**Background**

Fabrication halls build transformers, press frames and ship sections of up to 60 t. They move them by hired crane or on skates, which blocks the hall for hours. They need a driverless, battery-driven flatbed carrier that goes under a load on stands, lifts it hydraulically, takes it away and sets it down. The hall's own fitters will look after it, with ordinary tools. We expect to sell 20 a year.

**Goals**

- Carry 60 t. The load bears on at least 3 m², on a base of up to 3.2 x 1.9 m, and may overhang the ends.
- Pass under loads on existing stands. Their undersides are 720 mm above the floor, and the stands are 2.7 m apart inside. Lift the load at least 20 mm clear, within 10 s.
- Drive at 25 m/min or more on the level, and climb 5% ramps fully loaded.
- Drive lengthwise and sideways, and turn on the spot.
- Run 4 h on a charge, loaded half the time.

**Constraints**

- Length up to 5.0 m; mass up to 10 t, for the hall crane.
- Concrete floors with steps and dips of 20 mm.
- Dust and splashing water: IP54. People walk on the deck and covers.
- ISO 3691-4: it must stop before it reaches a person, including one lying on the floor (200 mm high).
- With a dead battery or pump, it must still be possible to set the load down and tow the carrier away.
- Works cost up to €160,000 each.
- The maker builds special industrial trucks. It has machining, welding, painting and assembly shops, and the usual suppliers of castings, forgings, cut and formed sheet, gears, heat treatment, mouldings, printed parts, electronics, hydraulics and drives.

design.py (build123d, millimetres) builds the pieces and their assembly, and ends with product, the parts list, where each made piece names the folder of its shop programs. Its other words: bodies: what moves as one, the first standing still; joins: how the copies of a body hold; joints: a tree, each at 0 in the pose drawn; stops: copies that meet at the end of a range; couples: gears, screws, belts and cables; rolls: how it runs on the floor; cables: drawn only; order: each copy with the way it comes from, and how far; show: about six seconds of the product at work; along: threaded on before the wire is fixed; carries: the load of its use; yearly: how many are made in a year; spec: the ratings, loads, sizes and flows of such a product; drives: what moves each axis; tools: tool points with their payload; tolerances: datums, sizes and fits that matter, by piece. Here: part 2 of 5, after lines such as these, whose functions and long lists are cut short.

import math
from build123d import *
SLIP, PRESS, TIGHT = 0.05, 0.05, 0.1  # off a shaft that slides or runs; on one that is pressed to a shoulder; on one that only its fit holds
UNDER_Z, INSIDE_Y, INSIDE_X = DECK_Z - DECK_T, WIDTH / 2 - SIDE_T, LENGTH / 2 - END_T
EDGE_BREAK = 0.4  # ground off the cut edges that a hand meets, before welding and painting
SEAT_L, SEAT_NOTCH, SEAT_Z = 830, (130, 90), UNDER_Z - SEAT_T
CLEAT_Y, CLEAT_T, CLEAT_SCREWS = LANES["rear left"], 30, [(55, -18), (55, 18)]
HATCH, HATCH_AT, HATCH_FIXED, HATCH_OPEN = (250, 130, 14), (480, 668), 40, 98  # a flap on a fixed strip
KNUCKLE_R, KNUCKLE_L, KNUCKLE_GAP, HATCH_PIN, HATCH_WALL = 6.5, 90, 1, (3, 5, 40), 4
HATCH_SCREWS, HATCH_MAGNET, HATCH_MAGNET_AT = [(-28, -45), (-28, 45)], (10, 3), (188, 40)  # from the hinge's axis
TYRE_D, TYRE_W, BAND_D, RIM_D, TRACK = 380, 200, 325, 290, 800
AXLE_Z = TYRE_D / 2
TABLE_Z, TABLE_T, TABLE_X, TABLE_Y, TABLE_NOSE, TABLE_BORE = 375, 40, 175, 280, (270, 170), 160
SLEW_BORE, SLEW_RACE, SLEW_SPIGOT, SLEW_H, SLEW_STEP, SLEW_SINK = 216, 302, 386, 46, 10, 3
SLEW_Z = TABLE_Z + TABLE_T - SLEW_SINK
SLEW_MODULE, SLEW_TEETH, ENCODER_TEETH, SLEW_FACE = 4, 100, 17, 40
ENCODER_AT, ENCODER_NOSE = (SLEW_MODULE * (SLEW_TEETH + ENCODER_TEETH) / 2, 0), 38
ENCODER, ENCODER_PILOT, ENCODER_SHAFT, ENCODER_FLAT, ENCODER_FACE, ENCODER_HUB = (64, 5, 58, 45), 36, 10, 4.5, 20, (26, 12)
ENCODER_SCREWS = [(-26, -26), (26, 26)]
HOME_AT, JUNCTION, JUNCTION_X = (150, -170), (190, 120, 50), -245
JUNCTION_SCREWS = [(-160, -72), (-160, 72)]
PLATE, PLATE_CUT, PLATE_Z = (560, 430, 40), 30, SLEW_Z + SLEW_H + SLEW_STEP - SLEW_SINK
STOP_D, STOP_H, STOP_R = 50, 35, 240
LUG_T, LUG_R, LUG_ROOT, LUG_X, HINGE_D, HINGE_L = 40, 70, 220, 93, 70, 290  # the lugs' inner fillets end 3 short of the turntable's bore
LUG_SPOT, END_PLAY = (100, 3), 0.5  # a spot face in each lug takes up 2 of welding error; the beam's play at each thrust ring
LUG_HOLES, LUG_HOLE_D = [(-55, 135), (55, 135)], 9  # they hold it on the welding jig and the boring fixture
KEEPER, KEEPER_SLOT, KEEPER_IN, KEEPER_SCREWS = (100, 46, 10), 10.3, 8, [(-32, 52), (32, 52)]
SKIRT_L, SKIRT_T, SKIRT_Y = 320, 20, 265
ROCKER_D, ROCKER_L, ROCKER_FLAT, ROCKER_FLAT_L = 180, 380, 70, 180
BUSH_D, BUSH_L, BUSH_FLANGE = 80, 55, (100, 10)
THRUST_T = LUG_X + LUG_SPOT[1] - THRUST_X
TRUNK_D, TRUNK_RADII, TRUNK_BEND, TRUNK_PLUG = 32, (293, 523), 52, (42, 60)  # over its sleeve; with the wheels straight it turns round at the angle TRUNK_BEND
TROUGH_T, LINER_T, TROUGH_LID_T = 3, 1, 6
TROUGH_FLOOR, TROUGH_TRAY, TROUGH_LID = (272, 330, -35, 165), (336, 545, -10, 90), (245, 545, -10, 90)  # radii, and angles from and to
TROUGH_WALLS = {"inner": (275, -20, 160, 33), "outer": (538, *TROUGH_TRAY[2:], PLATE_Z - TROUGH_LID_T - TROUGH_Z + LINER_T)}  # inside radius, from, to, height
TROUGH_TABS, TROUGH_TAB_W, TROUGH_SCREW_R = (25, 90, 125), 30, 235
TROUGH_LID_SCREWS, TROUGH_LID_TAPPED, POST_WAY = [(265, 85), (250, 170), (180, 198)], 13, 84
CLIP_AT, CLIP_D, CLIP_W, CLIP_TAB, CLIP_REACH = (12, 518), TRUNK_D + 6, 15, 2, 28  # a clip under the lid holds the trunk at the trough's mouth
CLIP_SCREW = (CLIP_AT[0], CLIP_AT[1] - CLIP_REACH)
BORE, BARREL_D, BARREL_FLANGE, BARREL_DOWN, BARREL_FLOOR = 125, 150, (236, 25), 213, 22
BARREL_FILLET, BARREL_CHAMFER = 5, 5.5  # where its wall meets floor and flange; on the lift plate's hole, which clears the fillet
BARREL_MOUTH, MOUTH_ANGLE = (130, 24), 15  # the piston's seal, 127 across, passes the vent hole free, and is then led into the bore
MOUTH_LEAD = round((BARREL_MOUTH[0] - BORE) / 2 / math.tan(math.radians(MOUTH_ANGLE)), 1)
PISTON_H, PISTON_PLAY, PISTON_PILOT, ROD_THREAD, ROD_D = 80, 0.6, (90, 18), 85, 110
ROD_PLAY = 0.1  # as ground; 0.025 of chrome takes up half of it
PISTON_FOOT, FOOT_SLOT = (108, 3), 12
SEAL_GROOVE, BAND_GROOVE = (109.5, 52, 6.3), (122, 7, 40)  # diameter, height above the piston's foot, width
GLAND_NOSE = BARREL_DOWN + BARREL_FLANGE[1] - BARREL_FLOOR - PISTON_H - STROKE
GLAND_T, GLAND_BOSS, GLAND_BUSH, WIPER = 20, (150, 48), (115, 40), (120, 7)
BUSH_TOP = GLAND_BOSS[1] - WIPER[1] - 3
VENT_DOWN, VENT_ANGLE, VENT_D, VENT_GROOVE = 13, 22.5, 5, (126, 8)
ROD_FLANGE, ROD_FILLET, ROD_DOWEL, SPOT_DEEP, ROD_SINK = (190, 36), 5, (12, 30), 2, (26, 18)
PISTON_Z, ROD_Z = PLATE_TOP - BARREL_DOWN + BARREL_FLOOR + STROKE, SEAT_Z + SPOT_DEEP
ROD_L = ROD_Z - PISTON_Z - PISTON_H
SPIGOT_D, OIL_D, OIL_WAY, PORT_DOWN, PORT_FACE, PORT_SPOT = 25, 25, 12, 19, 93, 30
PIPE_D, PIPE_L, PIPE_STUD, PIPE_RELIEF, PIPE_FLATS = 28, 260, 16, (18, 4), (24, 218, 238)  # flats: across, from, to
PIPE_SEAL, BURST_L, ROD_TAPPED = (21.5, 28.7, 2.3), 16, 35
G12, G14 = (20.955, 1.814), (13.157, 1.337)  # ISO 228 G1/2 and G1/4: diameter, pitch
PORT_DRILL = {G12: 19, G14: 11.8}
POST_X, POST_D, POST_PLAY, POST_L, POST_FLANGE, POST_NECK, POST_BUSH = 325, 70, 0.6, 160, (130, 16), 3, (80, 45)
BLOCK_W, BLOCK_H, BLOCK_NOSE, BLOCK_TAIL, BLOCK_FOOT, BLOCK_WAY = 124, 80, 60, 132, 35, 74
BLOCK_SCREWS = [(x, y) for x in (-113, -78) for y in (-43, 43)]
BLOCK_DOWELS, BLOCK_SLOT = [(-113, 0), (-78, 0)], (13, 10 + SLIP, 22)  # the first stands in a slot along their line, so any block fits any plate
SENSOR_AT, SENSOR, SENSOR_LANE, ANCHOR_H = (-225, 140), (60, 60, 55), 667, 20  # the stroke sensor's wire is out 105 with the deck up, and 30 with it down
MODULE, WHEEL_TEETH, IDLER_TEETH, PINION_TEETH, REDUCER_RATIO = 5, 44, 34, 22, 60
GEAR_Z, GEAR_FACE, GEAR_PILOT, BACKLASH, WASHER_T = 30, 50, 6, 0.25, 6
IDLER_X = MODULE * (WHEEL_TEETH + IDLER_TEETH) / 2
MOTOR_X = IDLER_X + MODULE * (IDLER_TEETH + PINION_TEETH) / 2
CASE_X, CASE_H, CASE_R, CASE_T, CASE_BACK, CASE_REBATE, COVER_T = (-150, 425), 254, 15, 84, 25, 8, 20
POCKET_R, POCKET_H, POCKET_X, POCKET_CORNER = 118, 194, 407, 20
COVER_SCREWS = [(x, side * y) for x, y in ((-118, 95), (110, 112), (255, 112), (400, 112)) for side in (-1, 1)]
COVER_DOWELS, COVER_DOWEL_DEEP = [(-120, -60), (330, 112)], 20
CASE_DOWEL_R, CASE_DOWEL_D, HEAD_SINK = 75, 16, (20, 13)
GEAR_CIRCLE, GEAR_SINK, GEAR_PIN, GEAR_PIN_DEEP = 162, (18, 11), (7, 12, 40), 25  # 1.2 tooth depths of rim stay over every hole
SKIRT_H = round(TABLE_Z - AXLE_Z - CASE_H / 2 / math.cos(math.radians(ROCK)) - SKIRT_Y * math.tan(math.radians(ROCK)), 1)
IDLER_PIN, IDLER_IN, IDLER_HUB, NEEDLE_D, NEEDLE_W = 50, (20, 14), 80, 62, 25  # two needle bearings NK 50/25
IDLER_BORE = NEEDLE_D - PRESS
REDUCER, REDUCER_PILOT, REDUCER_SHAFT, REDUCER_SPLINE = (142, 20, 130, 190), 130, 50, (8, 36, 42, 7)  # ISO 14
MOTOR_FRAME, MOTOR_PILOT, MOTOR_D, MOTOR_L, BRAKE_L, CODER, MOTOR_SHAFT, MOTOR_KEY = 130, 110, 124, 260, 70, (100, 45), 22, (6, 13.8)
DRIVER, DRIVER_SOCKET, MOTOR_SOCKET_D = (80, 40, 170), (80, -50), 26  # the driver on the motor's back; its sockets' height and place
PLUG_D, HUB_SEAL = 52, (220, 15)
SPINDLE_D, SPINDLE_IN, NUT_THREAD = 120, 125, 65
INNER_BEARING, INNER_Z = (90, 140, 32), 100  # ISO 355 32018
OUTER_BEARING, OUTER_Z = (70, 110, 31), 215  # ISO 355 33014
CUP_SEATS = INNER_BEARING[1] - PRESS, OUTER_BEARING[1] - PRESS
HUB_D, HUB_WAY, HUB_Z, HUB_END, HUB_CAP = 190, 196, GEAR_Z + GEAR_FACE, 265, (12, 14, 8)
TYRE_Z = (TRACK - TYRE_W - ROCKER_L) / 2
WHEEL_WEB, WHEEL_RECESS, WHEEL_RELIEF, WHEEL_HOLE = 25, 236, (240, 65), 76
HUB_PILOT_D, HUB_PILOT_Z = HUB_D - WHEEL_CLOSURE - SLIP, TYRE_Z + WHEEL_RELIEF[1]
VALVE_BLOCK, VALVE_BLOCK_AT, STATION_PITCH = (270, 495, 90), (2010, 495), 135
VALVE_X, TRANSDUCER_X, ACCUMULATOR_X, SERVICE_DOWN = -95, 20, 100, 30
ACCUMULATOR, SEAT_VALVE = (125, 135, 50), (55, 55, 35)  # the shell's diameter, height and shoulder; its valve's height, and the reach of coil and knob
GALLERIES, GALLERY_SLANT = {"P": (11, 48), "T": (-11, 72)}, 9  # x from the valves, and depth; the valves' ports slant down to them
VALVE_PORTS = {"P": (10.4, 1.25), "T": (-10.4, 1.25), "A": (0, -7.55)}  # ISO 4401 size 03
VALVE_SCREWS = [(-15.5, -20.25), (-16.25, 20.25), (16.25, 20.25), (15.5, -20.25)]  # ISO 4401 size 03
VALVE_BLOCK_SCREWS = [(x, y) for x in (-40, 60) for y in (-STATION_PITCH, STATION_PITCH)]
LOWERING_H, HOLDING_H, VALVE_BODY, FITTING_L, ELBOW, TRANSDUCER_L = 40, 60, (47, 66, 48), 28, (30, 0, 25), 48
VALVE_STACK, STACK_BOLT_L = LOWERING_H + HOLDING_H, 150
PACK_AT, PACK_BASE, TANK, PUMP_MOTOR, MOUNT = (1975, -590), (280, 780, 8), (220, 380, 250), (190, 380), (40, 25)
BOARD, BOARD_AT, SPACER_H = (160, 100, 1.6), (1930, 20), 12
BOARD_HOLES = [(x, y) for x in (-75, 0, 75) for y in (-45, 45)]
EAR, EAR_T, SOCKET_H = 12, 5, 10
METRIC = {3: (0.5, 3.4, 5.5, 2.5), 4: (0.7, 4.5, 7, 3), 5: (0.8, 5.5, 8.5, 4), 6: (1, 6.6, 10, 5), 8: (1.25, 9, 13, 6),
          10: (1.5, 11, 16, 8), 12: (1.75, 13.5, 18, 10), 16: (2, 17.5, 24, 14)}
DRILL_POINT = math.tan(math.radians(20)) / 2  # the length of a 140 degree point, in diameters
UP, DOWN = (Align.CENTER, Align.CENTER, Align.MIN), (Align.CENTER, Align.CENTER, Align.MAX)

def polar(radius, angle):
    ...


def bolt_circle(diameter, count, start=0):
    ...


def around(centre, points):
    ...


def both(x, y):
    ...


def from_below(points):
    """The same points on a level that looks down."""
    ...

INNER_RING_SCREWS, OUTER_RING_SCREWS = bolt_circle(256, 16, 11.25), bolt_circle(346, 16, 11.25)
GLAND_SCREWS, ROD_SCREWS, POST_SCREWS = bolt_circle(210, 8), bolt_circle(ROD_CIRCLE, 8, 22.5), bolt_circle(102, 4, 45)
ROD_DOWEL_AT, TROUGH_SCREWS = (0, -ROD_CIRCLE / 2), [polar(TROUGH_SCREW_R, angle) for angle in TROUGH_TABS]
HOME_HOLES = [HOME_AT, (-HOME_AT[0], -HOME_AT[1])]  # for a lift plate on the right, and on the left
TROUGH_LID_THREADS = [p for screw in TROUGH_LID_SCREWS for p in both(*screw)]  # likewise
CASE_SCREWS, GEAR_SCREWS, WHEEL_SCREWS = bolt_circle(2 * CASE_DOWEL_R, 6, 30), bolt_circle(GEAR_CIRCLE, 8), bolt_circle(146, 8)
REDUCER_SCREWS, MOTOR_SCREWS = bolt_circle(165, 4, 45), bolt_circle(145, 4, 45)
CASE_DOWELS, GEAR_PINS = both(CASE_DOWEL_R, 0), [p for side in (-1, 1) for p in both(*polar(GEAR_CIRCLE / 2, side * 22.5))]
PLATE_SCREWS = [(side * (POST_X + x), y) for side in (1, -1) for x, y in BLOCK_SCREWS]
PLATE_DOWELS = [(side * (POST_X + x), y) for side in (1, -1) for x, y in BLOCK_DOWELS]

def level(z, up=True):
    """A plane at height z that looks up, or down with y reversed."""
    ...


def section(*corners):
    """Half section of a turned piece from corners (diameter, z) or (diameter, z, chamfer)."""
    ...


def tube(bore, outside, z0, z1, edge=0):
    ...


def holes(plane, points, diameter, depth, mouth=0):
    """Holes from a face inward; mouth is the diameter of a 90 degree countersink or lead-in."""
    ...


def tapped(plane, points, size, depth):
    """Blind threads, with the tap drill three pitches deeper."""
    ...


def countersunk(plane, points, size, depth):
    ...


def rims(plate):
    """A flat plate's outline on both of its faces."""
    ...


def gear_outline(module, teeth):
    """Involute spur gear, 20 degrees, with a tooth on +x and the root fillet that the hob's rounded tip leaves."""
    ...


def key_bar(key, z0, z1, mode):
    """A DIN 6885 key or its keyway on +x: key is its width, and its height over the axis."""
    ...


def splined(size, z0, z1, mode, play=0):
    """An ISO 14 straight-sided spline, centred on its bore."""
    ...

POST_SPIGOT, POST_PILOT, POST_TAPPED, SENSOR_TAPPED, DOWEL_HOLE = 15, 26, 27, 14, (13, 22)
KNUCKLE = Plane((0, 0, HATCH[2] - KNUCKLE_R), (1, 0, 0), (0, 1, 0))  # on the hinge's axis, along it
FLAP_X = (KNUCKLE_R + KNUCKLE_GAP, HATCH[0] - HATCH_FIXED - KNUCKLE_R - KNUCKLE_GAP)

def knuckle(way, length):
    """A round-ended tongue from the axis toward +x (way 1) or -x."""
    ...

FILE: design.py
def make_hatch():
    """A magnet holds it shut on the wall; the notch in its free end takes a finger."""
    (near, far), (_, high, thick) = FLAP_X, HATCH
    with BuildPart() as hatch:
        with BuildSketch() as flap:
            with Locations(((near + far) / 2, 0)):
                Rectangle(far - near, high)
            fillet(flap.vertices().group_by(Axis.X)[-1], 4)
        extrude(amount=thick)
        knuckle(1, KNUCKLE_L)
        with BuildSketch():
            with Locations(((near + far) / 2, 0)):
                RectangleRounded(far - near - 50, high - 2 * HATCH_WALL, 4)
        extrude(amount=thick - HATCH_WALL, mode=Mode.SUBTRACT)
        with Locations((far, 0)):
            Box(20, 40, thick - HATCH_WALL, align=UP, mode=Mode.SUBTRACT)
        holes(KNUCKLE.offset(high / 2), [(0, 0)], HATCH_PIN[1] + 0.8, high)
        holes(level(0, False), from_below([HATCH_MAGNET_AT]), HATCH_MAGNET[0] + 0.3, HATCH_MAGNET[1])
    return hatch.part


# ---- Lift

ROD_TIP, ROD_NECK = -ROD_L - PISTON_H + 3, -ROD_L - PISTON_PILOT[1]
ROD_GROOVE = (84.4, -ROD_L - 12, 4.8)
ROD_TOP, ROD_ROOT = UNDER_Z - ROD_Z - 1, -ROD_FLANGE[1] - ROD_FILLET - 1  # its running face begins under the flange's fillet
OIL_TOP, PORT_DEEP = 4 - PORT_DOWN, 16


def make_piston_rod():
    """From bar that is sold quenched and tempered. It hangs from z = 0; oil enters by a G1/2 port in its flange, deep enough for the burst valve, and runs down its middle."""
    pilot, (groove, low, width), (flange, thick) = PISTON_PILOT[0] - SLIP, ROD_GROOVE, ROD_FLANGE
    port = Plane((0, PORT_FACE, -PORT_DOWN), z_dir=(0, 1, 0))
    with BuildPart() as rod:
        revolve(section((0, ROD_TOP), (SPIGOT_D - SLIP, ROD_TOP, 1), (SPIGOT_D - SLIP, 0), (flange, 0, 1), (flange, -thick, 1),
                        (ROD_D + 1, -thick), (ROD_D + 1, ROD_ROOT), (ROD_D - ROD_PLAY, ROD_ROOT - 1), (ROD_D - ROD_PLAY, -ROD_L, 2),
                        (pilot, -ROD_L), (pilot, low + width), (groove, low + width), (groove, low), (pilot, low), (pilot, ROD_NECK, 1),
                        (ROD_THREAD - 3, ROD_NECK), (ROD_THREAD - 3, ROD_NECK - 4), (ROD_THREAD, ROD_NECK - 4), (ROD_THREAD, ROD_TIP, 1.5),
                        (OIL_D, ROD_TIP), (OIL_D, OIL_TOP), (0, OIL_TOP + DRILL_POINT * OIL_D)), Axis.Z)
        fillet(rod.edges().filter_by(GeomType.CIRCLE).filter_by_position(Axis.Z, -thick - 0.1, -thick + 0.1).sort_by(SortBy.RADIUS)[0], ROD_FILLET)
        holes(level(0), ROD_SCREWS, 16, thick)
        holes(level(0), [ROD_DOWEL_AT], ROD_DOWEL[0], 0.8 * ROD_DOWEL[1])
        tapped(level(ROD_TOP), [(0, 0)], 6, 17)
        holes(port.offset(10), [(0, 0)], PORT_SPOT, 10)
        holes(port, [(0, 0)], G12[0], ROD_TAPPED)
        holes(port, [(0, 0)], PORT_DRILL[G12], ROD_TAPPED + 4)
        holes(port, [(0, 0)], OIL_WAY, PORT_FACE)
    return rod.part


def make_port_pipe():
    """It brings the rod's port out through the beam's web into the open channel, where a spanner reaches its flats and the hose. G1/2 at both ends."""
    (neck, relief), (across, low, high) = PIPE_RELIEF, PIPE_FLATS
    with BuildPart() as pipe:
        revolve(section((OIL_WAY, -PIPE_STUD), (G12[0], -PIPE_STUD, 1), (G12[0], -relief), (neck, -relief), (neck, 0), (PIPE_D, 0), (PIPE_D, PIPE_L, 0.5),
                        (OIL_WAY, PIPE_L)), Axis.Z)
        holes(level(PIPE_L), [(0, 0)], PORT_DRILL[G12], PORT_DEEP + 4)
        holes(level(PIPE_L), [(0, 0)], G12[0], PORT_DEEP)
        with Locations(*[(side * (across + PIPE_D) / 2, 0, low) for side in (-1, 1)]):
            Box(PIPE_D, PIPE_D, high - low, align=UP, mode=Mode.SUBTRACT)
    return pipe.part


def make_piston():
    """It lands on a narrow foot. The slot in that takes a spanner, and lets the oil under the whole face. The thick land over its seal takes the upper stop."""
    outside, (pilot, deep), (foot, relief) = BORE - PISTON_PLAY, PISTON_PILOT, PISTON_FOOT
    grooves = [c for d, z, w in (BAND_GROOVE, SEAL_GROOVE) for c in ((outside, z), (d, z), (d, z + w), (outside, z + w))]
    with BuildPart() as piston:
        revolve(section((ROD_THREAD, 0), (foot, 0), (foot, relief), (outside, relief, 1.5), *grooves, (outside, PISTON_H, 0.5), (pilot, PISTON_H, 1.5),
                        (pilot, PISTON_H - deep), (ROD_THREAD, PISTON_H - deep)), Axis.Z)
        Box(BORE, FOOT_SLOT, relief, align=UP, mode=Mode.SUBTRACT)
    return piston.part


def vent(diameter, z):
    """A plane on a round face, where the space over the piston breathes."""
    return Plane((*polar(diameter / 2, VENT_ANGLE), z), z_dir=(*polar(1, VENT_ANGLE), 0))


BARREL_VENT, GLAND_VENT = vent(BARREL_FLANGE[0], BARREL_FLANGE[1] - VENT_DOWN), vent(VENT_GROOVE[0], -VENT_DOWN)


def make_barrel():
    """Its flange rests on the lift plate at z = 0."""
    (flange, top), (mouth, deep) = BARREL_FLANGE, BARREL_MOUTH
    floor = BARREL_FLOOR - BARREL_DOWN
    with BuildPart() as barrel:
        revolve(section((0, -BARREL_DOWN), (BARREL_D - 0.1, -BARREL_DOWN, 3), (BARREL_D - 0.1, 0), (flange, 0, 1), (flange, top, 1),
                        (mouth, top, 1), (mouth, top - deep), (BORE, top - deep - MOUTH_LEAD), (BORE, floor), (0, floor)), Axis.Z)
        for z in (floor, 0):
            fillet(barrel.edges().filter_by(GeomType.CIRCLE).filter_by_position(Axis.Z, z - 0.1, z + 0.1).sort_by(SortBy.RADIUS)[0], BARREL_FILLET)
        holes(level(top), GLAND_SCREWS, METRIC[12][1], top)
        holes(BARREL_VENT, [(0, 0)], 8 - METRIC[8][0], (flange - mouth) / 2 + 1)
        holes(BARREL_VENT, [(0, 0)], 8, 10)
    return barrel.part


def make_gland():
    """It is centred in the barrel's mouth. Its nose is the upper stop, and keeps its bush far from the piston's wear band."""
    (bush, bush_l), (boss, top), (groove, width) = GLAND_BUSH, GLAND_BOSS, VENT_GROOVE
    nose, pilot, foot = BORE - PISTON_PLAY, BARREL_MOUTH[0] - SLIP, 1 - BARREL_MOUTH[1]
    low, high = -VENT_DOWN - width / 2, -VENT_DOWN + width / 2
    with BuildPart() as gland:
        revolve(section((bush + 1, -GLAND_NOSE), (nose, -GLAND_NOSE, 0.5), (nose, foot), (pilot, foot, 1), (pilot, low), (groove, low), (groove, high), (pilot, high), (pilot, 0),
                        (BARREL_FLANGE[0], 0, 1), (BARREL_FLANGE[0], GLAND_T, 1), (boss, GLAND_T), (boss, top, 2), (WIPER[0], top, 0.5), (WIPER[0], top - WIPER[1]),
                        (ROD_D + 1, top - WIPER[1]), (ROD_D + 1, BUSH_TOP), (bush, BUSH_TOP), (bush, BUSH_TOP - bush_l), (bush + 1, BUSH_TOP - bush_l - 2)), Axis.Z)
        holes(level(GLAND_T), GLAND_SCREWS, METRIC[12][1], GLAND_T)
        holes(GLAND_VENT, [(0, 0)], VENT_D, BORE - bush)
    return gland.part


def make_guide_post():
    flange, thick = POST_FLANGE
    with BuildPart() as post:
        revolve(section((0, POST_SPIGOT), (SPIGOT_D - SLIP, POST_SPIGOT, 1), (SPIGOT_D - SLIP, 0), (flange, 0, 1), (flange, -thick, 1),
                        (POST_D - POST_PLAY, -thick, POST_NECK), (POST_D - POST_PLAY, -POST_L, 3), (0, -POST_L)), Axis.Z)
        holes(level(0), POST_SCREWS, METRIC[12][1], thick)
    return post.part


def make_guide_block():
    """Its bush has play on the post, so that it never fights the cylinder."""
    with BuildPart() as block:
        with Locations(((BLOCK_NOSE - BLOCK_TAIL) / 2, 0)):
            Box(BLOCK_NOSE + BLOCK_TAIL, BLOCK_W, BLOCK_FOOT, align=UP)
        Box(2 * BLOCK_NOSE, BLOCK_W, BLOCK_H, align=UP)
        holes(level(BLOCK_H), [(0, 0)], BLOCK_WAY, BLOCK_H)
        holes(level(BLOCK_H), [(0, 0)], *POST_BUSH, POST_BUSH[0] + 2)
        holes(level(BLOCK_FOOT), BLOCK_SCREWS, METRIC[12][1], BLOCK_FOOT)
        holes(level(BLOCK_FOOT), BLOCK_DOWELS[1:], 10, BLOCK_FOOT)
        with BuildSketch():
            with Locations(BLOCK_DOWELS[0]):
                SlotOverall(*BLOCK_SLOT[:2])
        extrude(amount=BLOCK_SLOT[2], mode=Mode.SUBTRACT)
    return block.part


def lift_plate_outline():
    with BuildSketch() as plate:
        Rectangle(*PLATE[:2])
        chamfer(plate.vertices(), PLATE_CUT)
    return plate.sketch


def make_lift_plate():
    top = level(PLATE[2])
    with BuildPart() as plate:
        extrude(lift_plate_outline(), PLATE[2])
        holes(level(0, False), [(0, 0)], SLEW_SPIGOT, SLEW_SINK, SLEW_SPIGOT + 1)
        holes(top, [(0, 0)], BARREL_D, PLATE[2], BARREL_D + 2 * BARREL_CHAMFER)
        holes(top, OUTER_RING_SCREWS, METRIC[16][1], PLATE[2])
        holes(top, GLAND_SCREWS + PLATE_SCREWS, 12, PLATE[2])
        holes(top, PLATE_DOWELS, 10, PLATE[2])
        holes(top, HOME_HOLES, 16, PLATE[2])
        tapped(top, [SENSOR_AT], 6, SENSOR_TAPPED)
        tapped(level(0, False), from_below(TROUGH_LID_THREADS), 6, TROUGH_LID_TAPPED)
    return plate.part


# ---- Steering and rocker

def turntable_outline():
    side = [(-TABLE_X, TABLE_Y), (TABLE_X, TABLE_Y), TABLE_NOSE]
    with BuildSketch() as table:
        Polygon(*[(x, -y) for x, y in side], *reversed(side), align=None)
        fillet(table.vertices(), 15)
        Circle(TABLE_BORE / 2, mode=Mode.SUBTRACT)
    return table.sketch


TABLE_THREADS = {6: JUNCTION_SCREWS, 4: around(ENCODER_AT, ENCODER_SCREWS)}
TROUGH_THREADS = TROUGH_SCREWS + from_below(TROUGH_SCREWS)  # for a trough on either side


def make_turntable():
    top, seat = level(TABLE_T), level(TABLE_T - SLEW_SINK)
    with BuildPart() as table:
        extrude(turntable_outline(), TABLE_T, dir=(0, 0, 1))
        holes(top, [(0, 0)], SLEW_RACE, SLEW_SINK, SLEW_RACE + 1)
        tapped(seat, INNER_RING_SCREWS, 16, 23)
        holes(top, TROUGH_THREADS, 8 - METRIC[8][0], TABLE_T)
        holes(top, TROUGH_THREADS, 8, 16)
        holes(top, [ENCODER_AT], ENCODER_PILOT, TABLE_T)
        holes(top, [HOME_AT], 12, TABLE_T)
        for size, points in TABLE_THREADS.items():
            holes(top, points, size - METRIC[size][0], TABLE_T)
            holes(level(0, False), from_below(points), size, 3 * size)
    return table.part


def sector(inner, outer, start, end):
    with BuildSketch() as ring:
        Circle(outer)
        Circle(inner, mode=Mode.SUBTRACT)
        Polygon((0, 0), *[polar(2 * outer, start + (end - start) * k / 4) for k in range(5)], align=None, mode=Mode.INTERSECT)
    return ring.sketch


def make_trough_floor():
    """The ledge that turns with the wheels. Turned over, it serves the left units."""
    with BuildPart() as floor:
        with BuildSketch() as ledge:
            add(sector(*TROUGH_FLOOR))
            fillet(ledge.vertices(), 8)
            for angle, screw in zip(TROUGH_TABS, TROUGH_SCREWS):
                with Locations(polar(TROUGH_SCREW_R + TROUGH_TAB_W, angle)):
                    SlotOverall(3 * TROUGH_TAB_W, TROUGH_TAB_W, angle)
                with Locations(screw):
                    Circle(METRIC[8][1] / 2, mode=Mode.SUBTRACT)
        extrude(amount=TROUGH_T)
    return floor.part


def make_trough_tray():
    """It hangs by the outer wall from the lid, and doesn't turn."""
    with BuildPart() as tray:
        extrude(sector(*TROUGH_TRAY), TROUGH_T)
    return tray.part


def make_trough_liner():
    inner, _, start, end = TROUGH_TRAY
    with BuildPart() as liner:
        extrude(sector(inner, TROUGH_WALLS["outer"][0] - 1, start, end), LINER_T)
    return liner.part


def make_trough_lid():
    """Turned over, it serves the left units. A guide post dips into it with the deck down."""
    with BuildPart() as cover:
        extrude(sector(*TROUGH_LID), TROUGH_LID_T)
        holes(level(TROUGH_LID_T), [(POST_X, 0)], POST_WAY, TROUGH_LID_T)
        holes(level(TROUGH_LID_T), [*TROUGH_LID_SCREWS, CLIP_SCREW], METRIC[6][1], TROUGH_LID_T)
    return cover.part


def trough_wall(which):
    radius, start, end, height = TROUGH_WALLS[which]
    with BuildPart() as wall:
        revolve(tube(2 * radius, 2 * (radius + TROUGH_T), 0, height), Axis.Z, end - start)
    return wall.part


def make_inner_trough_wall():
    return trough_wall("inner")


def make_outer_trough_wall():
    return trough_wall("outer")


def make_stop_boss():
    with BuildPart() as boss:
        Cylinder(STOP_D / 2, STOP_H, align=UP)
    return boss.part


def lug_outline():
    with BuildSketch() as lug:
        Circle(LUG_R)
        Polygon(*both(LUG_R, 0), *reversed(both(LUG_ROOT / 2, TABLE_Z - AXLE_Z)), align=None)
    return lug.sketch


def make_hinge_lug():
    with BuildPart() as lug:
        extrude(lug_outline(), LUG_T)
        chamfer(rims(lug), EDGE_BREAK)
        holes(level(LUG_T), [(0, 0)], HINGE_D, LUG_T, HINGE_D + 2)
        holes(level(0, False), [(0, 0)], *LUG_SPOT)
        holes(level(LUG_T), LUG_HOLES, LUG_HOLE_D, LUG_T)
        tapped(level(LUG_T), KEEPER_SCREWS, 10, 19)
    return lug.part


def make_thrust_ring(stock=0):
    """It sits in a lug's spot face, and is ground to give the beam its end play; the bush's flange runs on it. stock is left on each face."""
    with BuildPart() as ring:
        revolve(tube(HINGE_D + 0.5, LUG_SPOT[0] - 2 * SLIP, -stock, THRUST_T + stock, 0.5 + stock), Axis.Z)
    return ring.part


def make_skirt():
    """The gear case meets its lower edge when the axle has rocked by ROCK."""
    with BuildPart() as skirt:
        Box(SKIRT_L, SKIRT_H, SKIRT_T, align=UP)
    return skirt.part


HINGE_END = LUG_X + LUG_T + 2


def make_hinge_shaft():
    with BuildPart() as shaft:
        revolve(tube(0, HINGE_D - SLIP, -HINGE_END, HINGE_L - HINGE_END, 2), Axis.Z)
        with Locations((0, HINGE_D - KEEPER_IN, LUG_X + LUG_T)):
            Box(HINGE_D, HINGE_D, KEEPER_SLOT, align=UP, mode=Mode.SUBTRACT)
    return shaft.part


def make_keeper():
    with BuildPart() as keeper:
        with BuildSketch():
            with Locations((0, HINGE_D / 2 - KEEPER_IN + 0.2 + KEEPER[1] / 2)):
                RectangleRounded(*KEEPER[:2], 5)
        extrude(amount=KEEPER[2])
        holes(level(KEEPER[2]), KEEPER_SCREWS, METRIC[10][1], KEEPER[2])
    return keeper.part

def make_rocker_beam():
    """Along z, with the hinge bore along x."""
    end = ROCKER_L / 2
    with BuildPart() as beam:
        revolve(tube(0, ROCKER_D, -end, end, 1), Axis.Z)
        for side in (-1, 1):
            face, flat = level(side * end, side > 0), Plane((side * ROCKER_FLAT, 0, 0), z_dir=(side, 0, 0))
            holes(face, [(0, 0)], SPINDLE_D, SPINDLE_IN, SPINDLE_D + 2)
            tapped(face, CASE_SCREWS, 12, 27)
            holes(face, CASE_DOWELS, CASE_DOWEL_D, 28)
            with Locations((side * (ROCKER_FLAT + ROCKER_D / 2), 0, 0)):
                Box(ROCKER_D, ROCKER_D, ROCKER_FLAT_L, mode=Mode.SUBTRACT)
            holes(flat, [(0, 0)], BUSH_D, ROCKER_FLAT, BUSH_D + 2)
    return beam.part


SET_SCREW_FACE = Plane((ENCODER_HUB[0] / 2, 0, -ENCODER_HUB[1] / 2), z_dir=(1, 0, 0))


def make_encoder_pinion():
    hub, long = ENCODER_HUB
    with BuildPart() as pinion:
        extrude(gear_outline(SLEW_MODULE, ENCODER_TEETH), ENCODER_FACE, dir=(0, 0, 1))
        Cylinder(hub / 2, long, align=DOWN)
        holes(level(-long, False), [(0, 0)], ENCODER_SHAFT, ENCODER_FACE + long, ENCODER_SHAFT + 1)
        holes(SET_SCREW_FACE, [(0, 0)], 4, hub / 2)
    return pinion.part


# ---- Wheel drive

NUT_Z = OUTER_Z + OUTER_BEARING[2]


def make_spindle():
    """From bar that is sold quenched and tempered. It is chilled, and sunk to the floor of its seat."""
    inner, outer, tip = INNER_BEARING[0], OUTER_BEARING[0], HUB_END - 3
    with BuildPart() as spindle:
        revolve(section((0, -SPINDLE_IN), (SPINDLE_D + TIGHT, -SPINDLE_IN, 2), (SPINDLE_D + TIGHT, -1), (SPINDLE_D - SLIP, 0), (SPINDLE_D - SLIP, INNER_Z, 1),
                        (inner, INNER_Z, 1), (inner, INNER_Z + INNER_BEARING[2] + 4), (inner - 2, INNER_Z + INNER_BEARING[2] + 8), (inner - 2, OUTER_Z - 5, 2),
                        (outer, OUTER_Z - 5, 1), (outer, NUT_Z - 4, 0.5),
                        (NUT_THREAD - 3, NUT_Z - 4), (NUT_THREAD - 3, NUT_Z), (NUT_THREAD, NUT_Z), (NUT_THREAD, tip, 1.5), (0, tip)), Axis.Z)
    return spindle.part


def case_outline():
    with BuildSketch() as case:
        with Locations((sum(CASE_X) / 2, 0)):
            RectangleRounded(CASE_X[1] - CASE_X[0], CASE_H, CASE_R)
    return case.sketch


def case_pocket():
    with BuildSketch() as pocket:
        with Locations((POCKET_X / 2, 0)):
            RectangleRounded(POCKET_X, POCKET_H, POCKET_CORNER)
        Circle(POCKET_R)
    return pocket.sketch


CASE_BOLTS = CASE_SCREWS + around((MOTOR_X, 0), REDUCER_SCREWS)


def make_gear_case():
    """It holds grease, filled at the plug; liquid sealant closes its joints to cover, beam and reducer, and the hub's to the wheel."""
    top, floor = level(CASE_T), level(CASE_BACK)
    with BuildPart() as case:
        extrude(case_outline(), CASE_T)
        chamfer(rims(case), EDGE_BREAK)
        extrude(floor * case_pocket(), CASE_T, mode=Mode.SUBTRACT)
        with Locations((CASE_X[1], 0, CASE_BACK)):
            Box(2 * CASE_REBATE, CASE_H, CASE_T, align=UP, mode=Mode.SUBTRACT)
        chamfer(case.edges().filter_by(Axis.Y).group_by(Axis.X)[-1].sort_by(Axis.Z)[-1], EDGE_BREAK)
        holes(floor, [(0, 0)], SPINDLE_D, CASE_BACK)
        holes(floor, [(MOTOR_X, 0)], REDUCER_PILOT, CASE_BACK)
        holes(floor, [(IDLER_X, 0)], IDLER_PIN, IDLER_IN[0])
        holes(floor, CASE_BOLTS, METRIC[12][1], CASE_BACK)
        holes(floor, CASE_BOLTS, *HEAD_SINK)
        holes(floor, CASE_DOWELS, CASE_DOWEL_D, CASE_BACK)
        holes(top, COVER_SCREWS, 8.5, CASE_T)
        holes(top, COVER_SCREWS, 10, 24)
        holes(top, COVER_DOWELS, 10, COVER_DOWEL_DEEP)
    return case.part


def make_case_cover():
    inside = level(0, False)
    with BuildPart() as cover:
        extrude(case_outline(), COVER_T)
        chamfer(cover.edges().group_by(Axis.Z)[-1], EDGE_BREAK)
        holes(inside, [(0, 0)], HUB_WAY, COVER_T)
        holes(inside, [(0, 0)], *HUB_SEAL, HUB_SEAL[0] + 2)
        holes(inside, [(IDLER_X, 0)], IDLER_PIN, IDLER_IN[1] + 0.5, IDLER_PIN + 2)
        holes(inside, [(MOTOR_X, 0)], PLUG_D, COVER_T)
        countersunk(level(COVER_T), COVER_SCREWS, 10, COVER_T)
        holes(level(COVER_T), COVER_DOWELS, 10, COVER_T)
    return cover.part


def make_wheel_gear():
    with BuildPart() as gear:
        extrude(gear_outline(MODULE, WHEEL_TEETH), GEAR_FACE, dir=(0, 0, 1))
        revolve(section((0, GEAR_FACE), (CUP_SEATS[0] - SLIP, GEAR_FACE), (CUP_SEATS[0] - SLIP, GEAR_FACE + GEAR_PILOT, 1), (0, GEAR_FACE + GEAR_PILOT)), Axis.Z)
        holes(level(GEAR_FACE + GEAR_PILOT), [(0, 0)], SPINDLE_D + 6, GEAR_FACE + GEAR_PILOT)
        holes(level(0, False), GEAR_SCREWS, METRIC[10][1], GEAR_FACE)
        holes(level(0, False), GEAR_SCREWS, *GEAR_SINK)
        holes(level(0, False), GEAR_PINS, GEAR_PIN[1], GEAR_FACE)
    return gear.part


IDLER_ENDS = (CASE_BACK + 0.3 - GEAR_Z, CASE_T - 0.3 - GEAR_Z)


def make_idler():
    with BuildPart() as idler:
        extrude(gear_outline(MODULE, IDLER_TEETH), GEAR_FACE, dir=(0, 0, 1))
        revolve(tube(0, IDLER_HUB, *IDLER_ENDS), Axis.Z)
        holes(level(IDLER_ENDS[1]), [(0, 0)], IDLER_BORE, CASE_T, IDLER_BORE + 2)
    return idler.part


def make_idler_pin():
    low, top = CASE_BACK - IDLER_IN[0], CASE_T + IDLER_IN[1]
    with BuildPart() as pin:
        revolve(section((0, low), (IDLER_PIN + PRESS, low, 1), (IDLER_PIN + PRESS, CASE_BACK - 1), (IDLER_PIN - SLIP, CASE_BACK),
                        (IDLER_PIN - SLIP, top, 1), (0, top)), Axis.Z)
    return pin.part


def make_drive_pinion():
    with BuildPart() as pinion:
        extrude(gear_outline(MODULE, PINION_TEETH), GEAR_FACE, dir=(0, 0, 1))
        holes(level(0, False), [(0, 0)], REDUCER_SPLINE[1], GEAR_FACE, REDUCER_SPLINE[1] + 2)
        splined(REDUCER_SPLINE, 0, GEAR_FACE, Mode.SUBTRACT)
    return pinion.part


def make_pinion_washer():
    with BuildPart() as washer:
        Cylinder(PLUG_D / 2 - 2, WASHER_T, align=UP)
        holes(level(WASHER_T), [(0, 0)], METRIC[12][1], WASHER_T)
    return washer.part


def make_hub():
    (inner, outer), shoulder = CUP_SEATS, INNER_Z + INNER_BEARING[2]
    with BuildPart() as hub:
        revolve(section((inner, HUB_Z, 1), (HUB_D - SLIP, HUB_Z, 1), (HUB_D - SLIP, HUB_PILOT_Z - 1), (HUB_PILOT_D, HUB_PILOT_Z), (HUB_PILOT_D, HUB_END, 2),
                        (outer, HUB_END, 1), (outer, OUTER_Z), (outer - 8, OUTER_Z),
                        (outer - 8, OUTER_Z - 25), (inner - 9, shoulder + 10), (inner - 9, shoulder), (inner, shoulder)), Axis.Z)
        tapped(level(HUB_END), WHEEL_SCREWS, 16, 30)
        tapped(level(HUB_Z, False), GEAR_SCREWS, 10, 24)
        holes(level(HUB_Z, False), GEAR_PINS, GEAR_PIN[1], GEAR_PIN_DEEP)
    return hub.part


WEB_FACE = HUB_END + WHEEL_WEB


def make_wheel_centre():
    """The tyre's band is sold 0.2 under its nominal bore, which adds to this seat's fit; it is drawn at nominal"""
    relief, deep = WHEEL_RELIEF
    face = TYRE_Z + TYRE_W
    with BuildPart() as wheel:
        revolve(section((relief, TYRE_Z, 1), (RIM_D + TIGHT, TYRE_Z, 2), (RIM_D + TIGHT, face, 1), (WHEEL_RECESS, face, 4), (WHEEL_RECESS, WEB_FACE),
                        (WHEEL_HOLE, WEB_FACE, 1), (WHEEL_HOLE, HUB_END), (HUB_D, HUB_END), (HUB_D, TYRE_Z + deep, 2), (relief, TYRE_Z + deep)), Axis.Z)
        holes(level(WEB_FACE), WHEEL_SCREWS, METRIC[16][1], WHEEL_WEB)
    return wheel.part


def make_hub_cap():
    spigot, high, hollow = HUB_CAP
    with BuildPart() as cap:
        revolve(section((WHEEL_HOLE - 10, -spigot), (WHEEL_HOLE + TIGHT, -spigot, 1), (WHEEL_HOLE + TIGHT, 0), (WHEEL_HOLE + 12, 0), (WHEEL_HOLE + 12, high, 6),
                        (0, high), (0, hollow), (WHEEL_HOLE - 10, hollow)), Axis.Z)
    return cap.part


# ---- Hydraulics and controls

STATIONS = [STATION_PITCH * (k - 1.5) for k in range(4)]
VALVE_BORE, INLET_BORE, SERVICE_BORES, SERVICE_L = 7, 13, (8, 15), 95


def on_valve(y, points):
    """Points of a valve that lies across the block, at the station y."""
    return [(VALVE_X + along, y - across) for across, along in points]


def block_ports():
    """For each port: a plane on its mouth, its thread, and the diameter and length of the drilling behind it."""
    (wide, long, high), ports = VALVE_BLOCK, {}
    for k, y in enumerate(STATIONS):
        ports["outlet", k] = Plane((-wide / 2, y, high - SERVICE_DOWN), (0, -1, 0), (-1, 0, 0)), G12, SERVICE_BORES[0], SERVICE_L
        ports["plug", k] = Plane((wide / 2, y, high - SERVICE_DOWN), z_dir=(1, 0, 0)), G12, SERVICE_BORES[1], wide - SERVICE_L
        ports["transducer", k] = Plane((TRANSDUCER_X, y, high)), G14, VALVE_BORE, SERVICE_DOWN
        ports["accumulator", k] = Plane((ACCUMULATOR_X, y, high)), G12, VALVE_BORE, SERVICE_DOWN
    for (name, (x, deep)), y in zip(GALLERIES.items(), (-STATION_PITCH, STATION_PITCH)):
        ports[name, 0] = Plane((VALVE_X + x, y, high)), G12, INLET_BORE, deep
        for end in (-1, 1):
            ports[name, end] = Plane((VALVE_X + x, end * long / 2, high - deep), (0, 0, -1), (0, end, 0)), G12, PORT_DRILL[G12], long / 2 + 1
    ports["supply", 0] = Plane((VALVE_X + GALLERIES["P"][0], 0, high)), G14, VALVE_BORE, GALLERIES["P"][1]
    return ports


def valve_ways():
    """A plane on each P and T port of the valve face, square to its slanted drilling, and that drilling's length."""
    return [(Plane((*on_valve(y, [VALVE_PORTS[name]])[0], VALVE_BLOCK[2]), (0, 1, 0), (-math.copysign(math.tan(math.radians(GALLERY_SLANT)), x), 0, 1)), deep)
            for y in STATIONS for name, (x, deep) in GALLERIES.items()]


BLOCK_PORTS = block_ports()
SERVICE_HOLES, VALVE_THREADS = [[p for y in STATIONS for p in on_valve(y, points)] for points in ([VALVE_PORTS["A"]], VALVE_SCREWS)]


def make_valve_block():
    """A manifold for four valves. P and T run along it; across it, each A joins valve, cylinder, transducer and accumulator."""
    top = level(VALVE_BLOCK[2])
    with BuildPart() as block:
        Box(*VALVE_BLOCK, align=UP)
        for mouth, thread, diameter, length in BLOCK_PORTS.values():
            holes(mouth, [(0, 0)], diameter, length)
            holes(mouth, [(0, 0)], PORT_DRILL[thread], PORT_DEEP + 4)
            holes(mouth, [(0, 0)], thread[0], PORT_DEEP)
        for mouth, _, diameter, length in [BLOCK_PORTS["plug", k] for k in range(4)]:
            with Locations(mouth.offset(-length)):
                Cone(0, diameter / 2, DRILL_POINT * diameter, align=DOWN, mode=Mode.SUBTRACT)
        for mouth, length in valve_ways():
            holes(mouth.offset(1), [(0, 0)], VALVE_BORE, length + 1)
        holes(top, SERVICE_HOLES, VALVE_BORE, SERVICE_DOWN)
        tapped(top, VALVE_THREADS, 5, 12)
        holes(top, VALVE_BLOCK_SCREWS, METRIC[10][1], VALVE_BLOCK[2])
    return block.part


def make_valve_board():
    with BuildPart() as board:
        Box(*BOARD, align=UP)
        holes(level(BOARD[2]), BOARD_HOLES, 3.2, BOARD[2])
    return board.part


# ---- Bought parts

def hexagon(across_flats, z0, z1, mode=Mode.ADD):
    extrude(level(z0) * Face(Wire.make_polygon(bolt_circle(across_flats / math.cos(math.pi / 6), 6))), z1 - z0, mode=mode)


def make_screw(name):
    """A socket screw by its name: ISO4762 cap, ISO10642 countersunk, ISO7380 button head or ISO4026 set screw."""
    standard, size = name.split(" M")
    d, length = map(int, size.split("x"))
    head, key = METRIC[d][2:]
    tip = [(0, -length), (d, -length, 0.5)]
    if standard == "ISO4762":
        top, outline = d, [(d, 0), (head, 0), (head, d, d / 10), (0, d)]
    elif standard == "ISO10642":
        top, key, outline = 0, 0.62 * d, [(d, -0.62 * d), (2.24 * d, 0), (0, 0)]
    elif standard == "ISO4026":
        top, key, outline = 0, d / 2, [(d, 0), (0, 0)]
    else:
        top, key = 0.55 * d, 0.62 * d
        outline = [(d, 0), (1.9 * d, 0), (1.9 * d, 0.08 * d), (1.7 * d, 0.22 * d), (0.8 * d, top), (0, top)]
    with BuildPart() as screw:
        revolve(section(*tip, *outline), Axis.Z)
        hexagon(key, top - 0.45 * d, top, Mode.SUBTRACT)
    return screw.part


def make_ring(bore, outside, height, edge=0):
    """A plain bush, band, magnet or dowel, standing on z = 0."""
    with BuildPart() as ring:
        revolve(tube(bore, outside, 0, height, edge), Axis.Z)
    return ring.part


def make_spring_pin(size):
    bore, outside, length = size
    with BuildPart() as pin:
        add(make_ring(*size, (outside - bore) / 5))
        with Locations((outside / 2, 0)):
            Box(outside, 1, length, align=UP, mode=Mode.SUBTRACT)
    return pin.part


def make_turned(*corners):
    with BuildPart() as piece:
        revolve(section(*corners), Axis.Z)
    return piece.part


def make_lip_seal(shaft, outside, width):
    lip = shaft - 0.2
    return make_turned((outside, 0), (outside, width), (shaft + 2, width), (lip, 0.3 * width), (shaft + 3, 0.15 * width), (shaft + 5, 0.75 * width),
                       (outside - 4, 0.75 * width), (outside - 4, 0))


def make_o_ring():
    with BuildPart() as ring:
        Torus((84 + 3.5) / 2, 3.5 / 2)
    return ring.part


def make_taper_ring(size, cup):
    """Cup, or cone with its rollers, of a taper roller bearing whose wide end lies on z = 0."""
    bore, outside, width = size
    wide, narrow = outside - 6, outside - 6 - width / 2
    if cup:
        return make_turned((wide, 0.2 * width), (outside, 0.2 * width), (outside, width, 1), (narrow, width))
    return make_turned((bore, 0, 1.5), (bore + 24, 0), (wide - 0.1, 0.2 * width), (narrow + width / 16 - 0.1, 0.9 * width), (bore, 0.9 * width))


def make_locknut():
    with BuildPart() as nut:
        revolve(section((NUT_THREAD, 0), (79, 0), (85, 3), (85, 14), (NUT_THREAD, 14)), Axis.Z)
        with PolarLocations(85 / 2, 4):
            Box(6, 7, 14, align=UP, mode=Mode.SUBTRACT)
    return nut.part


def make_tyre():
    with BuildPart() as tyre:
        with BuildSketch(Plane.XZ) as tread:
            with Locations(((TYRE_D + BAND_D) / 4, TYRE_W / 2)):
                Rectangle((TYRE_D - BAND_D) / 2, TYRE_W)
            fillet(tread.vertices().group_by(Axis.X)[-1], 10)
        revolve(axis=Axis.Z)
    return tyre.part


def slewing_race(diameter):
    return [(diameter, SLEW_H - 7), (diameter + 22, SLEW_H - 18), (diameter, SLEW_H - 29)]


def make_slewing_ring():
    """The inner ring, with the rollers."""
    race = SLEW_RACE - 0.1
    with BuildPart() as ring:
        revolve(section((SLEW_BORE, 0, 1), (race, 0, 1), *reversed(slewing_race(race)), (race, SLEW_H), (SLEW_BORE, SLEW_H, 1)), Axis.Z)
        holes(level(SLEW_H), INNER_RING_SCREWS, METRIC[16][1], SLEW_H)
        holes(level(SLEW_H), INNER_RING_SCREWS, 26, SLEW_STEP)
    return ring.part


def make_ring_gear():
    top = SLEW_H + SLEW_STEP
    with BuildPart() as ring:
        extrude(level(SLEW_STEP) * gear_outline(SLEW_MODULE, SLEW_TEETH), SLEW_FACE, dir=(0, 0, 1))
        revolve(tube(0, SLEW_SPIGOT - 0.1, SLEW_STEP + SLEW_FACE, top), Axis.Z)
        revolve(section((0, 0), (SLEW_RACE, 0), *reversed(slewing_race(SLEW_RACE)), (SLEW_RACE, top), (0, top)), Axis.Z, mode=Mode.SUBTRACT)
        holes(level(top), OUTER_RING_SCREWS, 16, 36)
    return ring.part


def flanged(size, pilot, pilot_l, shaft, screws, hole):
    """A round body under a square flange whose face is z = 0, with a pilot and a bore for its shaft."""
    square, flange, body, length = size
    with BuildPart() as unit:
        with BuildSketch():
            RectangleRounded(square, square, square / 16)
        extrude(amount=-flange)
        Cylinder(body / 2, length, align=DOWN)
        revolve(section((0, 0), (pilot - SLIP, 0), (pilot - SLIP, pilot_l, 1), (0, pilot_l)), Axis.Z)
        holes(level(pilot_l), [(0, 0)], shaft + 0.1, pilot_l + length / 2)
        holes(level(0), screws, hole, flange)
    return unit.part


def socket(plane, diameter, length=SOCKET_H):
    with Locations(plane):
        Cylinder(diameter / 2, length, align=UP)


ENCODER_GEAR_Z = SLEW_Z + SLEW_STEP - TABLE_Z + (SLEW_FACE - ENCODER_FACE) / 2
ENCODER_SOCKET = (0, ENCODER[2] / 2 + SOCKET_H, -28)


def make_encoder():
    with BuildPart() as encoder:
        add(flanged(ENCODER, ENCODER_PILOT, ENCODER_NOSE, ENCODER_SHAFT + 4, ENCODER_SCREWS, METRIC[4][1]))
        socket(Plane(ENCODER_SOCKET, z_dir=(0, -1, 0)), 14, 1.5 * SOCKET_H)
    return encoder.part


def make_encoder_shaft():
    seat, top, low = ENCODER_GEAR_Z - ENCODER_HUB[1], ENCODER_GEAR_Z + ENCODER_FACE / 2, 0.2 - ENCODER[3] / 2
    with BuildPart() as shaft:
        revolve(section((0, low), (ENCODER_SHAFT + 4, low), (ENCODER_SHAFT + 4, seat), (ENCODER_SHAFT - SLIP, seat), (ENCODER_SHAFT - SLIP, top, 0.5), (0, top)), Axis.Z)
        with Locations((ENCODER_FLAT + 1, 0, seat + 2)):
            Box(2, ENCODER_SHAFT, top - seat, align=UP, mode=Mode.SUBTRACT)
    return shaft.part


def make_junction_box():
    """It hangs from z = 0 by two ears."""
    with BuildPart() as box:
        with Locations((JUNCTION_X, 0)):
            Box(*JUNCTION, align=DOWN)
        with Locations((JUNCTION_SCREWS[0][0], 0)):
            Box(2 * EAR, JUNCTION[1] + 4 * EAR, EAR_T, align=DOWN)
        holes(level(0), JUNCTION_SCREWS, METRIC[6][1], EAR_T)
        for place, way, diameter in JUNCTION_SOCKETS.values():
            socket(Plane(place, z_dir=tuple(-v for v in way)), diameter)
        holes(level(0), [(-TRUNK_RADII[0], 0)], PLUG_THREAD[0], 15)
    return box.part


PLUG_THREAD, TRUNK_UP = (40, 1.5), TABLE_T + TROUGH_T + TRUNK_D / 2


def make_trunk_plug():
    """An elbow on the junction box that grips the trunk, and points it along the trough."""
    diameter, long = TRUNK_PLUG
    with BuildPart() as plug:
        revolve(section((0, -12), (PLUG_THREAD[0], -12, 1), (PLUG_THREAD[0], 0), (diameter + 4, 0), (diameter + 4, TRUNK_UP + diameter / 2, 3),
                        (0, TRUNK_UP + diameter / 2)), Axis.Z)
        socket(Plane((0, 0, TRUNK_UP), z_dir=(0, 1, 0)), diameter - 2, long)
    return plug.part


def make_cleat():
    """It stands on a diaphragm beside the window, and grips a trunk that runs along z."""
    foot = CLEAT_SCREWS[0][0]
    with BuildPart() as cleat:
        with Locations((foot, 0)):
            Box(34, 60, CLEAT_T, align=UP)
        with BuildSketch(level(6)):
            with Locations((foot / 2, 0)):
                SlotCenterToCenter(foot, TRUNK_D + 10)
        extrude(amount=CLEAT_T - 6)
        holes(level(CLEAT_T), [(0, 0)], TRUNK_D, CLEAT_T)
        holes(level(CLEAT_T), CLEAT_SCREWS, METRIC[8][1], CLEAT_T)
    return cleat.part


def make_trunk_clip():
    """It hangs from z = 0 by its tab, and grips a trunk that runs along x."""
    with BuildPart() as clip:
        with BuildSketch(Plane.YZ):
            Rectangle(CLIP_REACH + CLIP_W / 2, CLIP_TAB, align=Align.MAX)
            with Locations((0, -CLIP_D / 2)):
                Circle(CLIP_D / 2)
                Circle(TRUNK_D / 2, mode=Mode.SUBTRACT)
        extrude(amount=CLIP_W / 2, both=True)
        holes(level(0), [(0, -CLIP_REACH)], METRIC[6][1], CLIP_TAB)
    return clip.part


JUNCTION_SOCKETS = {  # mouth, the way it faces, diameter
    "far motor": ((-205, -JUNCTION[1] / 2 - SOCKET_H, -32), (0, -1, 0), MOTOR_SOCKET_D),
    "home": ((-232, -JUNCTION[1] / 2 - SOCKET_H, -15), (0, -1, 0), 12),
    "encoder": ((-232, JUNCTION[1] / 2 + SOCKET_H, -15), (0, 1, 0), 12),
    "near motor": ((-190, 0, -JUNCTION[2] - SOCKET_H), (0, 0, -1), MOTOR_SOCKET_D),
}
MOTOR_Z, COUPLING_D, SLIT_W = -REDUCER[3], 50, 2
CLAMP_SEAT = Plane((-17, -5, MOTOR_Z + 18), z_dir=(0, -1, 0))  # under the head of the screw that draws the input hub shut
CLAMP_WAY, CLAMP_WAY_D = CLAMP_SEAT.offset(MOTOR_FRAME / 2 + CLAMP_SEAT.origin.Y), 10


def make_reducer_case():
    with BuildPart() as case:
        add(flanged(REDUCER, REDUCER_PILOT, 12, REDUCER_SHAFT, REDUCER_SCREWS, 12))
        with BuildSketch(level(MOTOR_Z)):
            RectangleRounded(MOTOR_FRAME, MOTOR_FRAME, 8)
        extrude(amount=25)
        holes(level(MOTOR_Z, False), [(0, 0)], COUPLING_D + 0.1, REDUCER[3] / 2)
        holes(level(MOTOR_Z, False), [(0, 0)], MOTOR_PILOT, 7, MOTOR_PILOT + 1)
        holes(level(MOTOR_Z, False), MOTOR_SCREWS, 8, 25)
        holes(CLAMP_WAY, [(0, 0)], CLAMP_WAY_D, MOTOR_FRAME / 2)
    return case.part


def make_reducer_output():
    top, low = GEAR_Z + GEAR_FACE - 1, 0.2 - REDUCER[3] / 2
    with BuildPart() as shaft:
        revolve(tube(0, REDUCER_SHAFT, low, GEAR_Z), Axis.Z)
        splined(REDUCER_SPLINE, GEAR_Z, top, Mode.ADD, SLIP)
        holes(level(top), [(0, 0)], 12, 28)
    return shaft.part


def make_reducer_input():
    low, top = MOTOR_Z + 10, -REDUCER[3] / 2 - 0.2
    with BuildPart() as coupling:
        revolve(section((MOTOR_SHAFT, low, 1), (COUPLING_D, low), (COUPLING_D, top), (0, top), (0, low + 50), (MOTOR_SHAFT, low + 50)), Axis.Z)
        key_bar(MOTOR_KEY, low, low + 50, Mode.SUBTRACT)
        with Locations((-COUPLING_D / 2, 0, low)):
            Box(COUPLING_D, SLIT_W, 50, align=UP, mode=Mode.SUBTRACT)
        holes(CLAMP_SEAT.offset(20), [(0, 0)], CLAMP_WAY_D, 20)
        holes(CLAMP_SEAT, [(0, 0)], METRIC[5][1], -CLAMP_SEAT.origin.Y)
        holes(CLAMP_SEAT, [(0, 0)], 5, 30)
    return coupling.part


ROTOR_D, BRAKE_D, CODE_D = 70, 100, 50


def make_motor_stator():
    """Housing, winding and built-in driver; its flange's face is z = 0."""
    with BuildPart() as motor:
        add(flanged((MOTOR_FRAME, 14, MOTOR_D, MOTOR_L), MOTOR_PILOT, 6, MOTOR_SHAFT, MOTOR_SCREWS, METRIC[8][1]))
        with Locations((0, DRIVER_SOCKET[0], -20)):
            Box(DRIVER[0], DRIVER[1] + 10, DRIVER[2], align=DOWN)
        socket(Plane((-DRIVER[0] / 2 - SOCKET_H, *DRIVER_SOCKET), z_dir=(1, 0, 0)), MOTOR_SOCKET_D, DRIVER[0] + 2 * SOCKET_H)
        revolve(section((0, 0), (MOTOR_SHAFT + 0.1, 0), (MOTOR_SHAFT + 0.1, -30), (ROTOR_D + 2, -30), (ROTOR_D + 2, 30 - MOTOR_L),
                        (MOTOR_SHAFT + 0.1, 30 - MOTOR_L), (MOTOR_SHAFT + 0.1, -MOTOR_L), (0, -MOTOR_L)), Axis.Z, mode=Mode.SUBTRACT)
    return motor.part


def make_motor_rotor():
    """Shaft with its magnets, brake disc and code disc."""
    back, end = -MOTOR_L, -MOTOR_L - BRAKE_L
    with BuildPart() as rotor:
        revolve(tube(0, MOTOR_SHAFT, end - 22, 55, 1), Axis.Z)
        for diameter, low, top in ((ROTOR_D, back + 30.2, -30.2), (BRAKE_D, back - 12, back - 0.3), (CODE_D, end - 18, end - 15)):
            revolve(tube(0, diameter, low, top), Axis.Z)
        key_bar((MOTOR_KEY[0], MOTOR_KEY[1] - 0.3), 12, 52, Mode.ADD)
    return rotor.part


def make_motor_brake():
    back = -MOTOR_L
    return make_turned((BRAKE_D + 4, back), (MOTOR_D, back, 2), (MOTOR_D, back - BRAKE_L, 4), (MOTOR_SHAFT + 4, back - BRAKE_L), (MOTOR_SHAFT + 4, back - 12.3), (BRAKE_D + 4, back - 12.3))


def make_motor_encoder():
    end = -MOTOR_L - BRAKE_L
    return make_turned((CODE_D + 6, end), (CODER[0], end), (CODER[0], end - CODER[1], 8), (0, end - CODER[1]), (0, end - 26), (CODE_D + 6, end - 26))


def make_screw_in(thread, head, height, tail=(), bore=0):
    with BuildPart() as fitting:
        revolve(section((0, 0), (thread, 0), (thread, -0.6 * thread, 0.8), (0, -0.6 * thread)), Axis.Z)
        hexagon(head, 0, height)
        if tail:
            socket(level(height), *tail)
        if bore:
            Cylinder(bore / 2, 4 * (height + thread + tail[1]), mode=Mode.SUBTRACT)
    return fitting.part


def make_port_plug(thread):
    """DIN 908, with a hexagon socket."""
    with BuildPart() as plug:
        revolve(section((0, -0.6 * thread), (thread, -0.6 * thread, 0.8), (thread, 0), (thread + 5, 0), (thread + 5, 3, 0.5), (0, 3)), Axis.Z)
        hexagon(round(0.47 * thread), -3, 3, Mode.SUBTRACT)
    return plug.part


STROKE_SOCKET = (0, SENSOR[1] / 2 + SOCKET_H, SEAT_Z - SENSOR_LANE)


def make_stroke_sensor():
    """A spring drum that pays out its wire along z."""
    with BuildPart() as sensor:
        add(make_module(SENSOR, [(0, 0, 12)]))
        socket(Plane(STROKE_SOCKET, z_dir=(0, -1, 0)), 12)
    return sensor.part


def make_wire_anchor():
    with BuildPart() as anchor:
        revolve(section((0, -10), (6, -10, 0.5), (6, 0), (0, 0)), Axis.Z)
        hexagon(10, 0, 6)
        socket(level(6), 8, ANCHOR_H - 6)
        holes(Plane((4, 0, ANCHOR_H - 4), z_dir=(1, 0, 0)), [(0, 0)], 3, 8)
    return anchor.part


ACCUMULATOR_SOCKET = (0, -SEAT_VALVE[1], 30)


def make_accumulator():
    """Diaphragm accumulator on a solenoid valve that is shut without current. Its knob opens the valve by hand."""
    (diameter, height, shoulder), (neck, coil, knob) = ACCUMULATOR, SEAT_VALVE
    with BuildPart() as vessel:
        add(make_screw_in(G12[0], 32, neck))
        socket(Plane(ACCUMULATOR_SOCKET, z_dir=(0, 1, 0)), 28, coil)
        socket(Plane(ACCUMULATOR_SOCKET, z_dir=(0, 1, 0)), 20, coil + knob)
        with BuildSketch(Plane.XZ) as shell:
            with Locations((diameter / 4, neck + height / 2)):
                Rectangle(diameter / 2, height)
            fillet(shell.vertices().group_by(Axis.X)[-1], shoulder)
        revolve(axis=Axis.Z)
        socket(level(neck + height), 22, 15)
        holes(level(-0.6 * G12[0], False), [(0, 0)], 8, 100)
    return vessel.part


def make_elbow():
    """Its hose leaves along x."""
    reach, _, high = ELBOW
    with BuildPart() as elbow:
        add(make_screw_in(G12[0], 27, 10, (26, high + 2)))
        socket(Plane((0, 0, high), z_dir=(1, 0, 0)), 20, reach)
        holes(level(-0.6 * G12[0], False), [(0, 0)], 10, 0.6 * G12[0] + high + 6)
        holes(Plane(ELBOW, z_dir=(1, 0, 0)), [(0, 0)], 8, reach)
    return elbow.part


COIL_Y, COIL_TOP = 68, VALVE_STACK + VALVE_BODY[2] + 18


def sandwich(height, *cartridges):
    """An ISO 4401 size 03 sandwich plate; cartridges: the end, height, diameter and length of each."""
    with BuildPart() as valve:
        Box(*VALVE_BODY[:2], height, align=UP)
        for end, z, diameter, length in cartridges:
            socket(Plane((0, end * VALVE_BODY[1] / 2, z), z_dir=(0, end, 0)), diameter, length)
        holes(level(height), VALVE_SCREWS, METRIC[5][1], height)
        holes(level(height), list(VALVE_PORTS.values()), VALVE_BORE, height)
    return valve.part


def make_lowering_valve():
    """A needle valve from A to T, on the cylinder's side of the check valve. Its knob lets the corner down without pump or current."""
    return sandwich(LOWERING_H, (1, LOWERING_H / 2, 32, 45))


def make_holding_valve():
    """Pilot check valve and relief valve in one sandwich plate."""
    return sandwich(HOLDING_H, (1, 18, 24, 40), (-1, 42, 27, 18))


def make_lift_valve():
    with BuildPart() as valve:
        Box(*VALVE_BODY, align=UP)
        socket(Plane((0, -COIL_Y - 32, 24), z_dir=(0, 1, 0)), 44, 2 * COIL_Y + 64)
        with Locations((0, -COIL_Y, 40), (0, COIL_Y, 40)):
            Box(28, 28, COIL_TOP - VALVE_STACK - 40, align=UP)
        holes(level(VALVE_BODY[2]), VALVE_SCREWS, METRIC[5][1], VALVE_BODY[2])
        holes(level(VALVE_BODY[2]), VALVE_SCREWS, 9.5, 8)
    return valve.part


PUMP_AXIS, PUMP_PORTS, PUMP_TOP, PUMP_L = PACK_BASE[2] + 115, {"P": (65, 30), "T": (25, 30)}, 250, 60
PUMP_FACE, PUMP_FLANGE = Plane((0, PUMP_L, PUMP_AXIS), (1, 0, 0), (0, 1, 0)), 12
PUMP_SCREWS, PUMP_SOCKET = bolt_circle(215, 4, 45), (0, 300, PUMP_AXIS + PUMP_MOTOR[0] / 2 + 25)
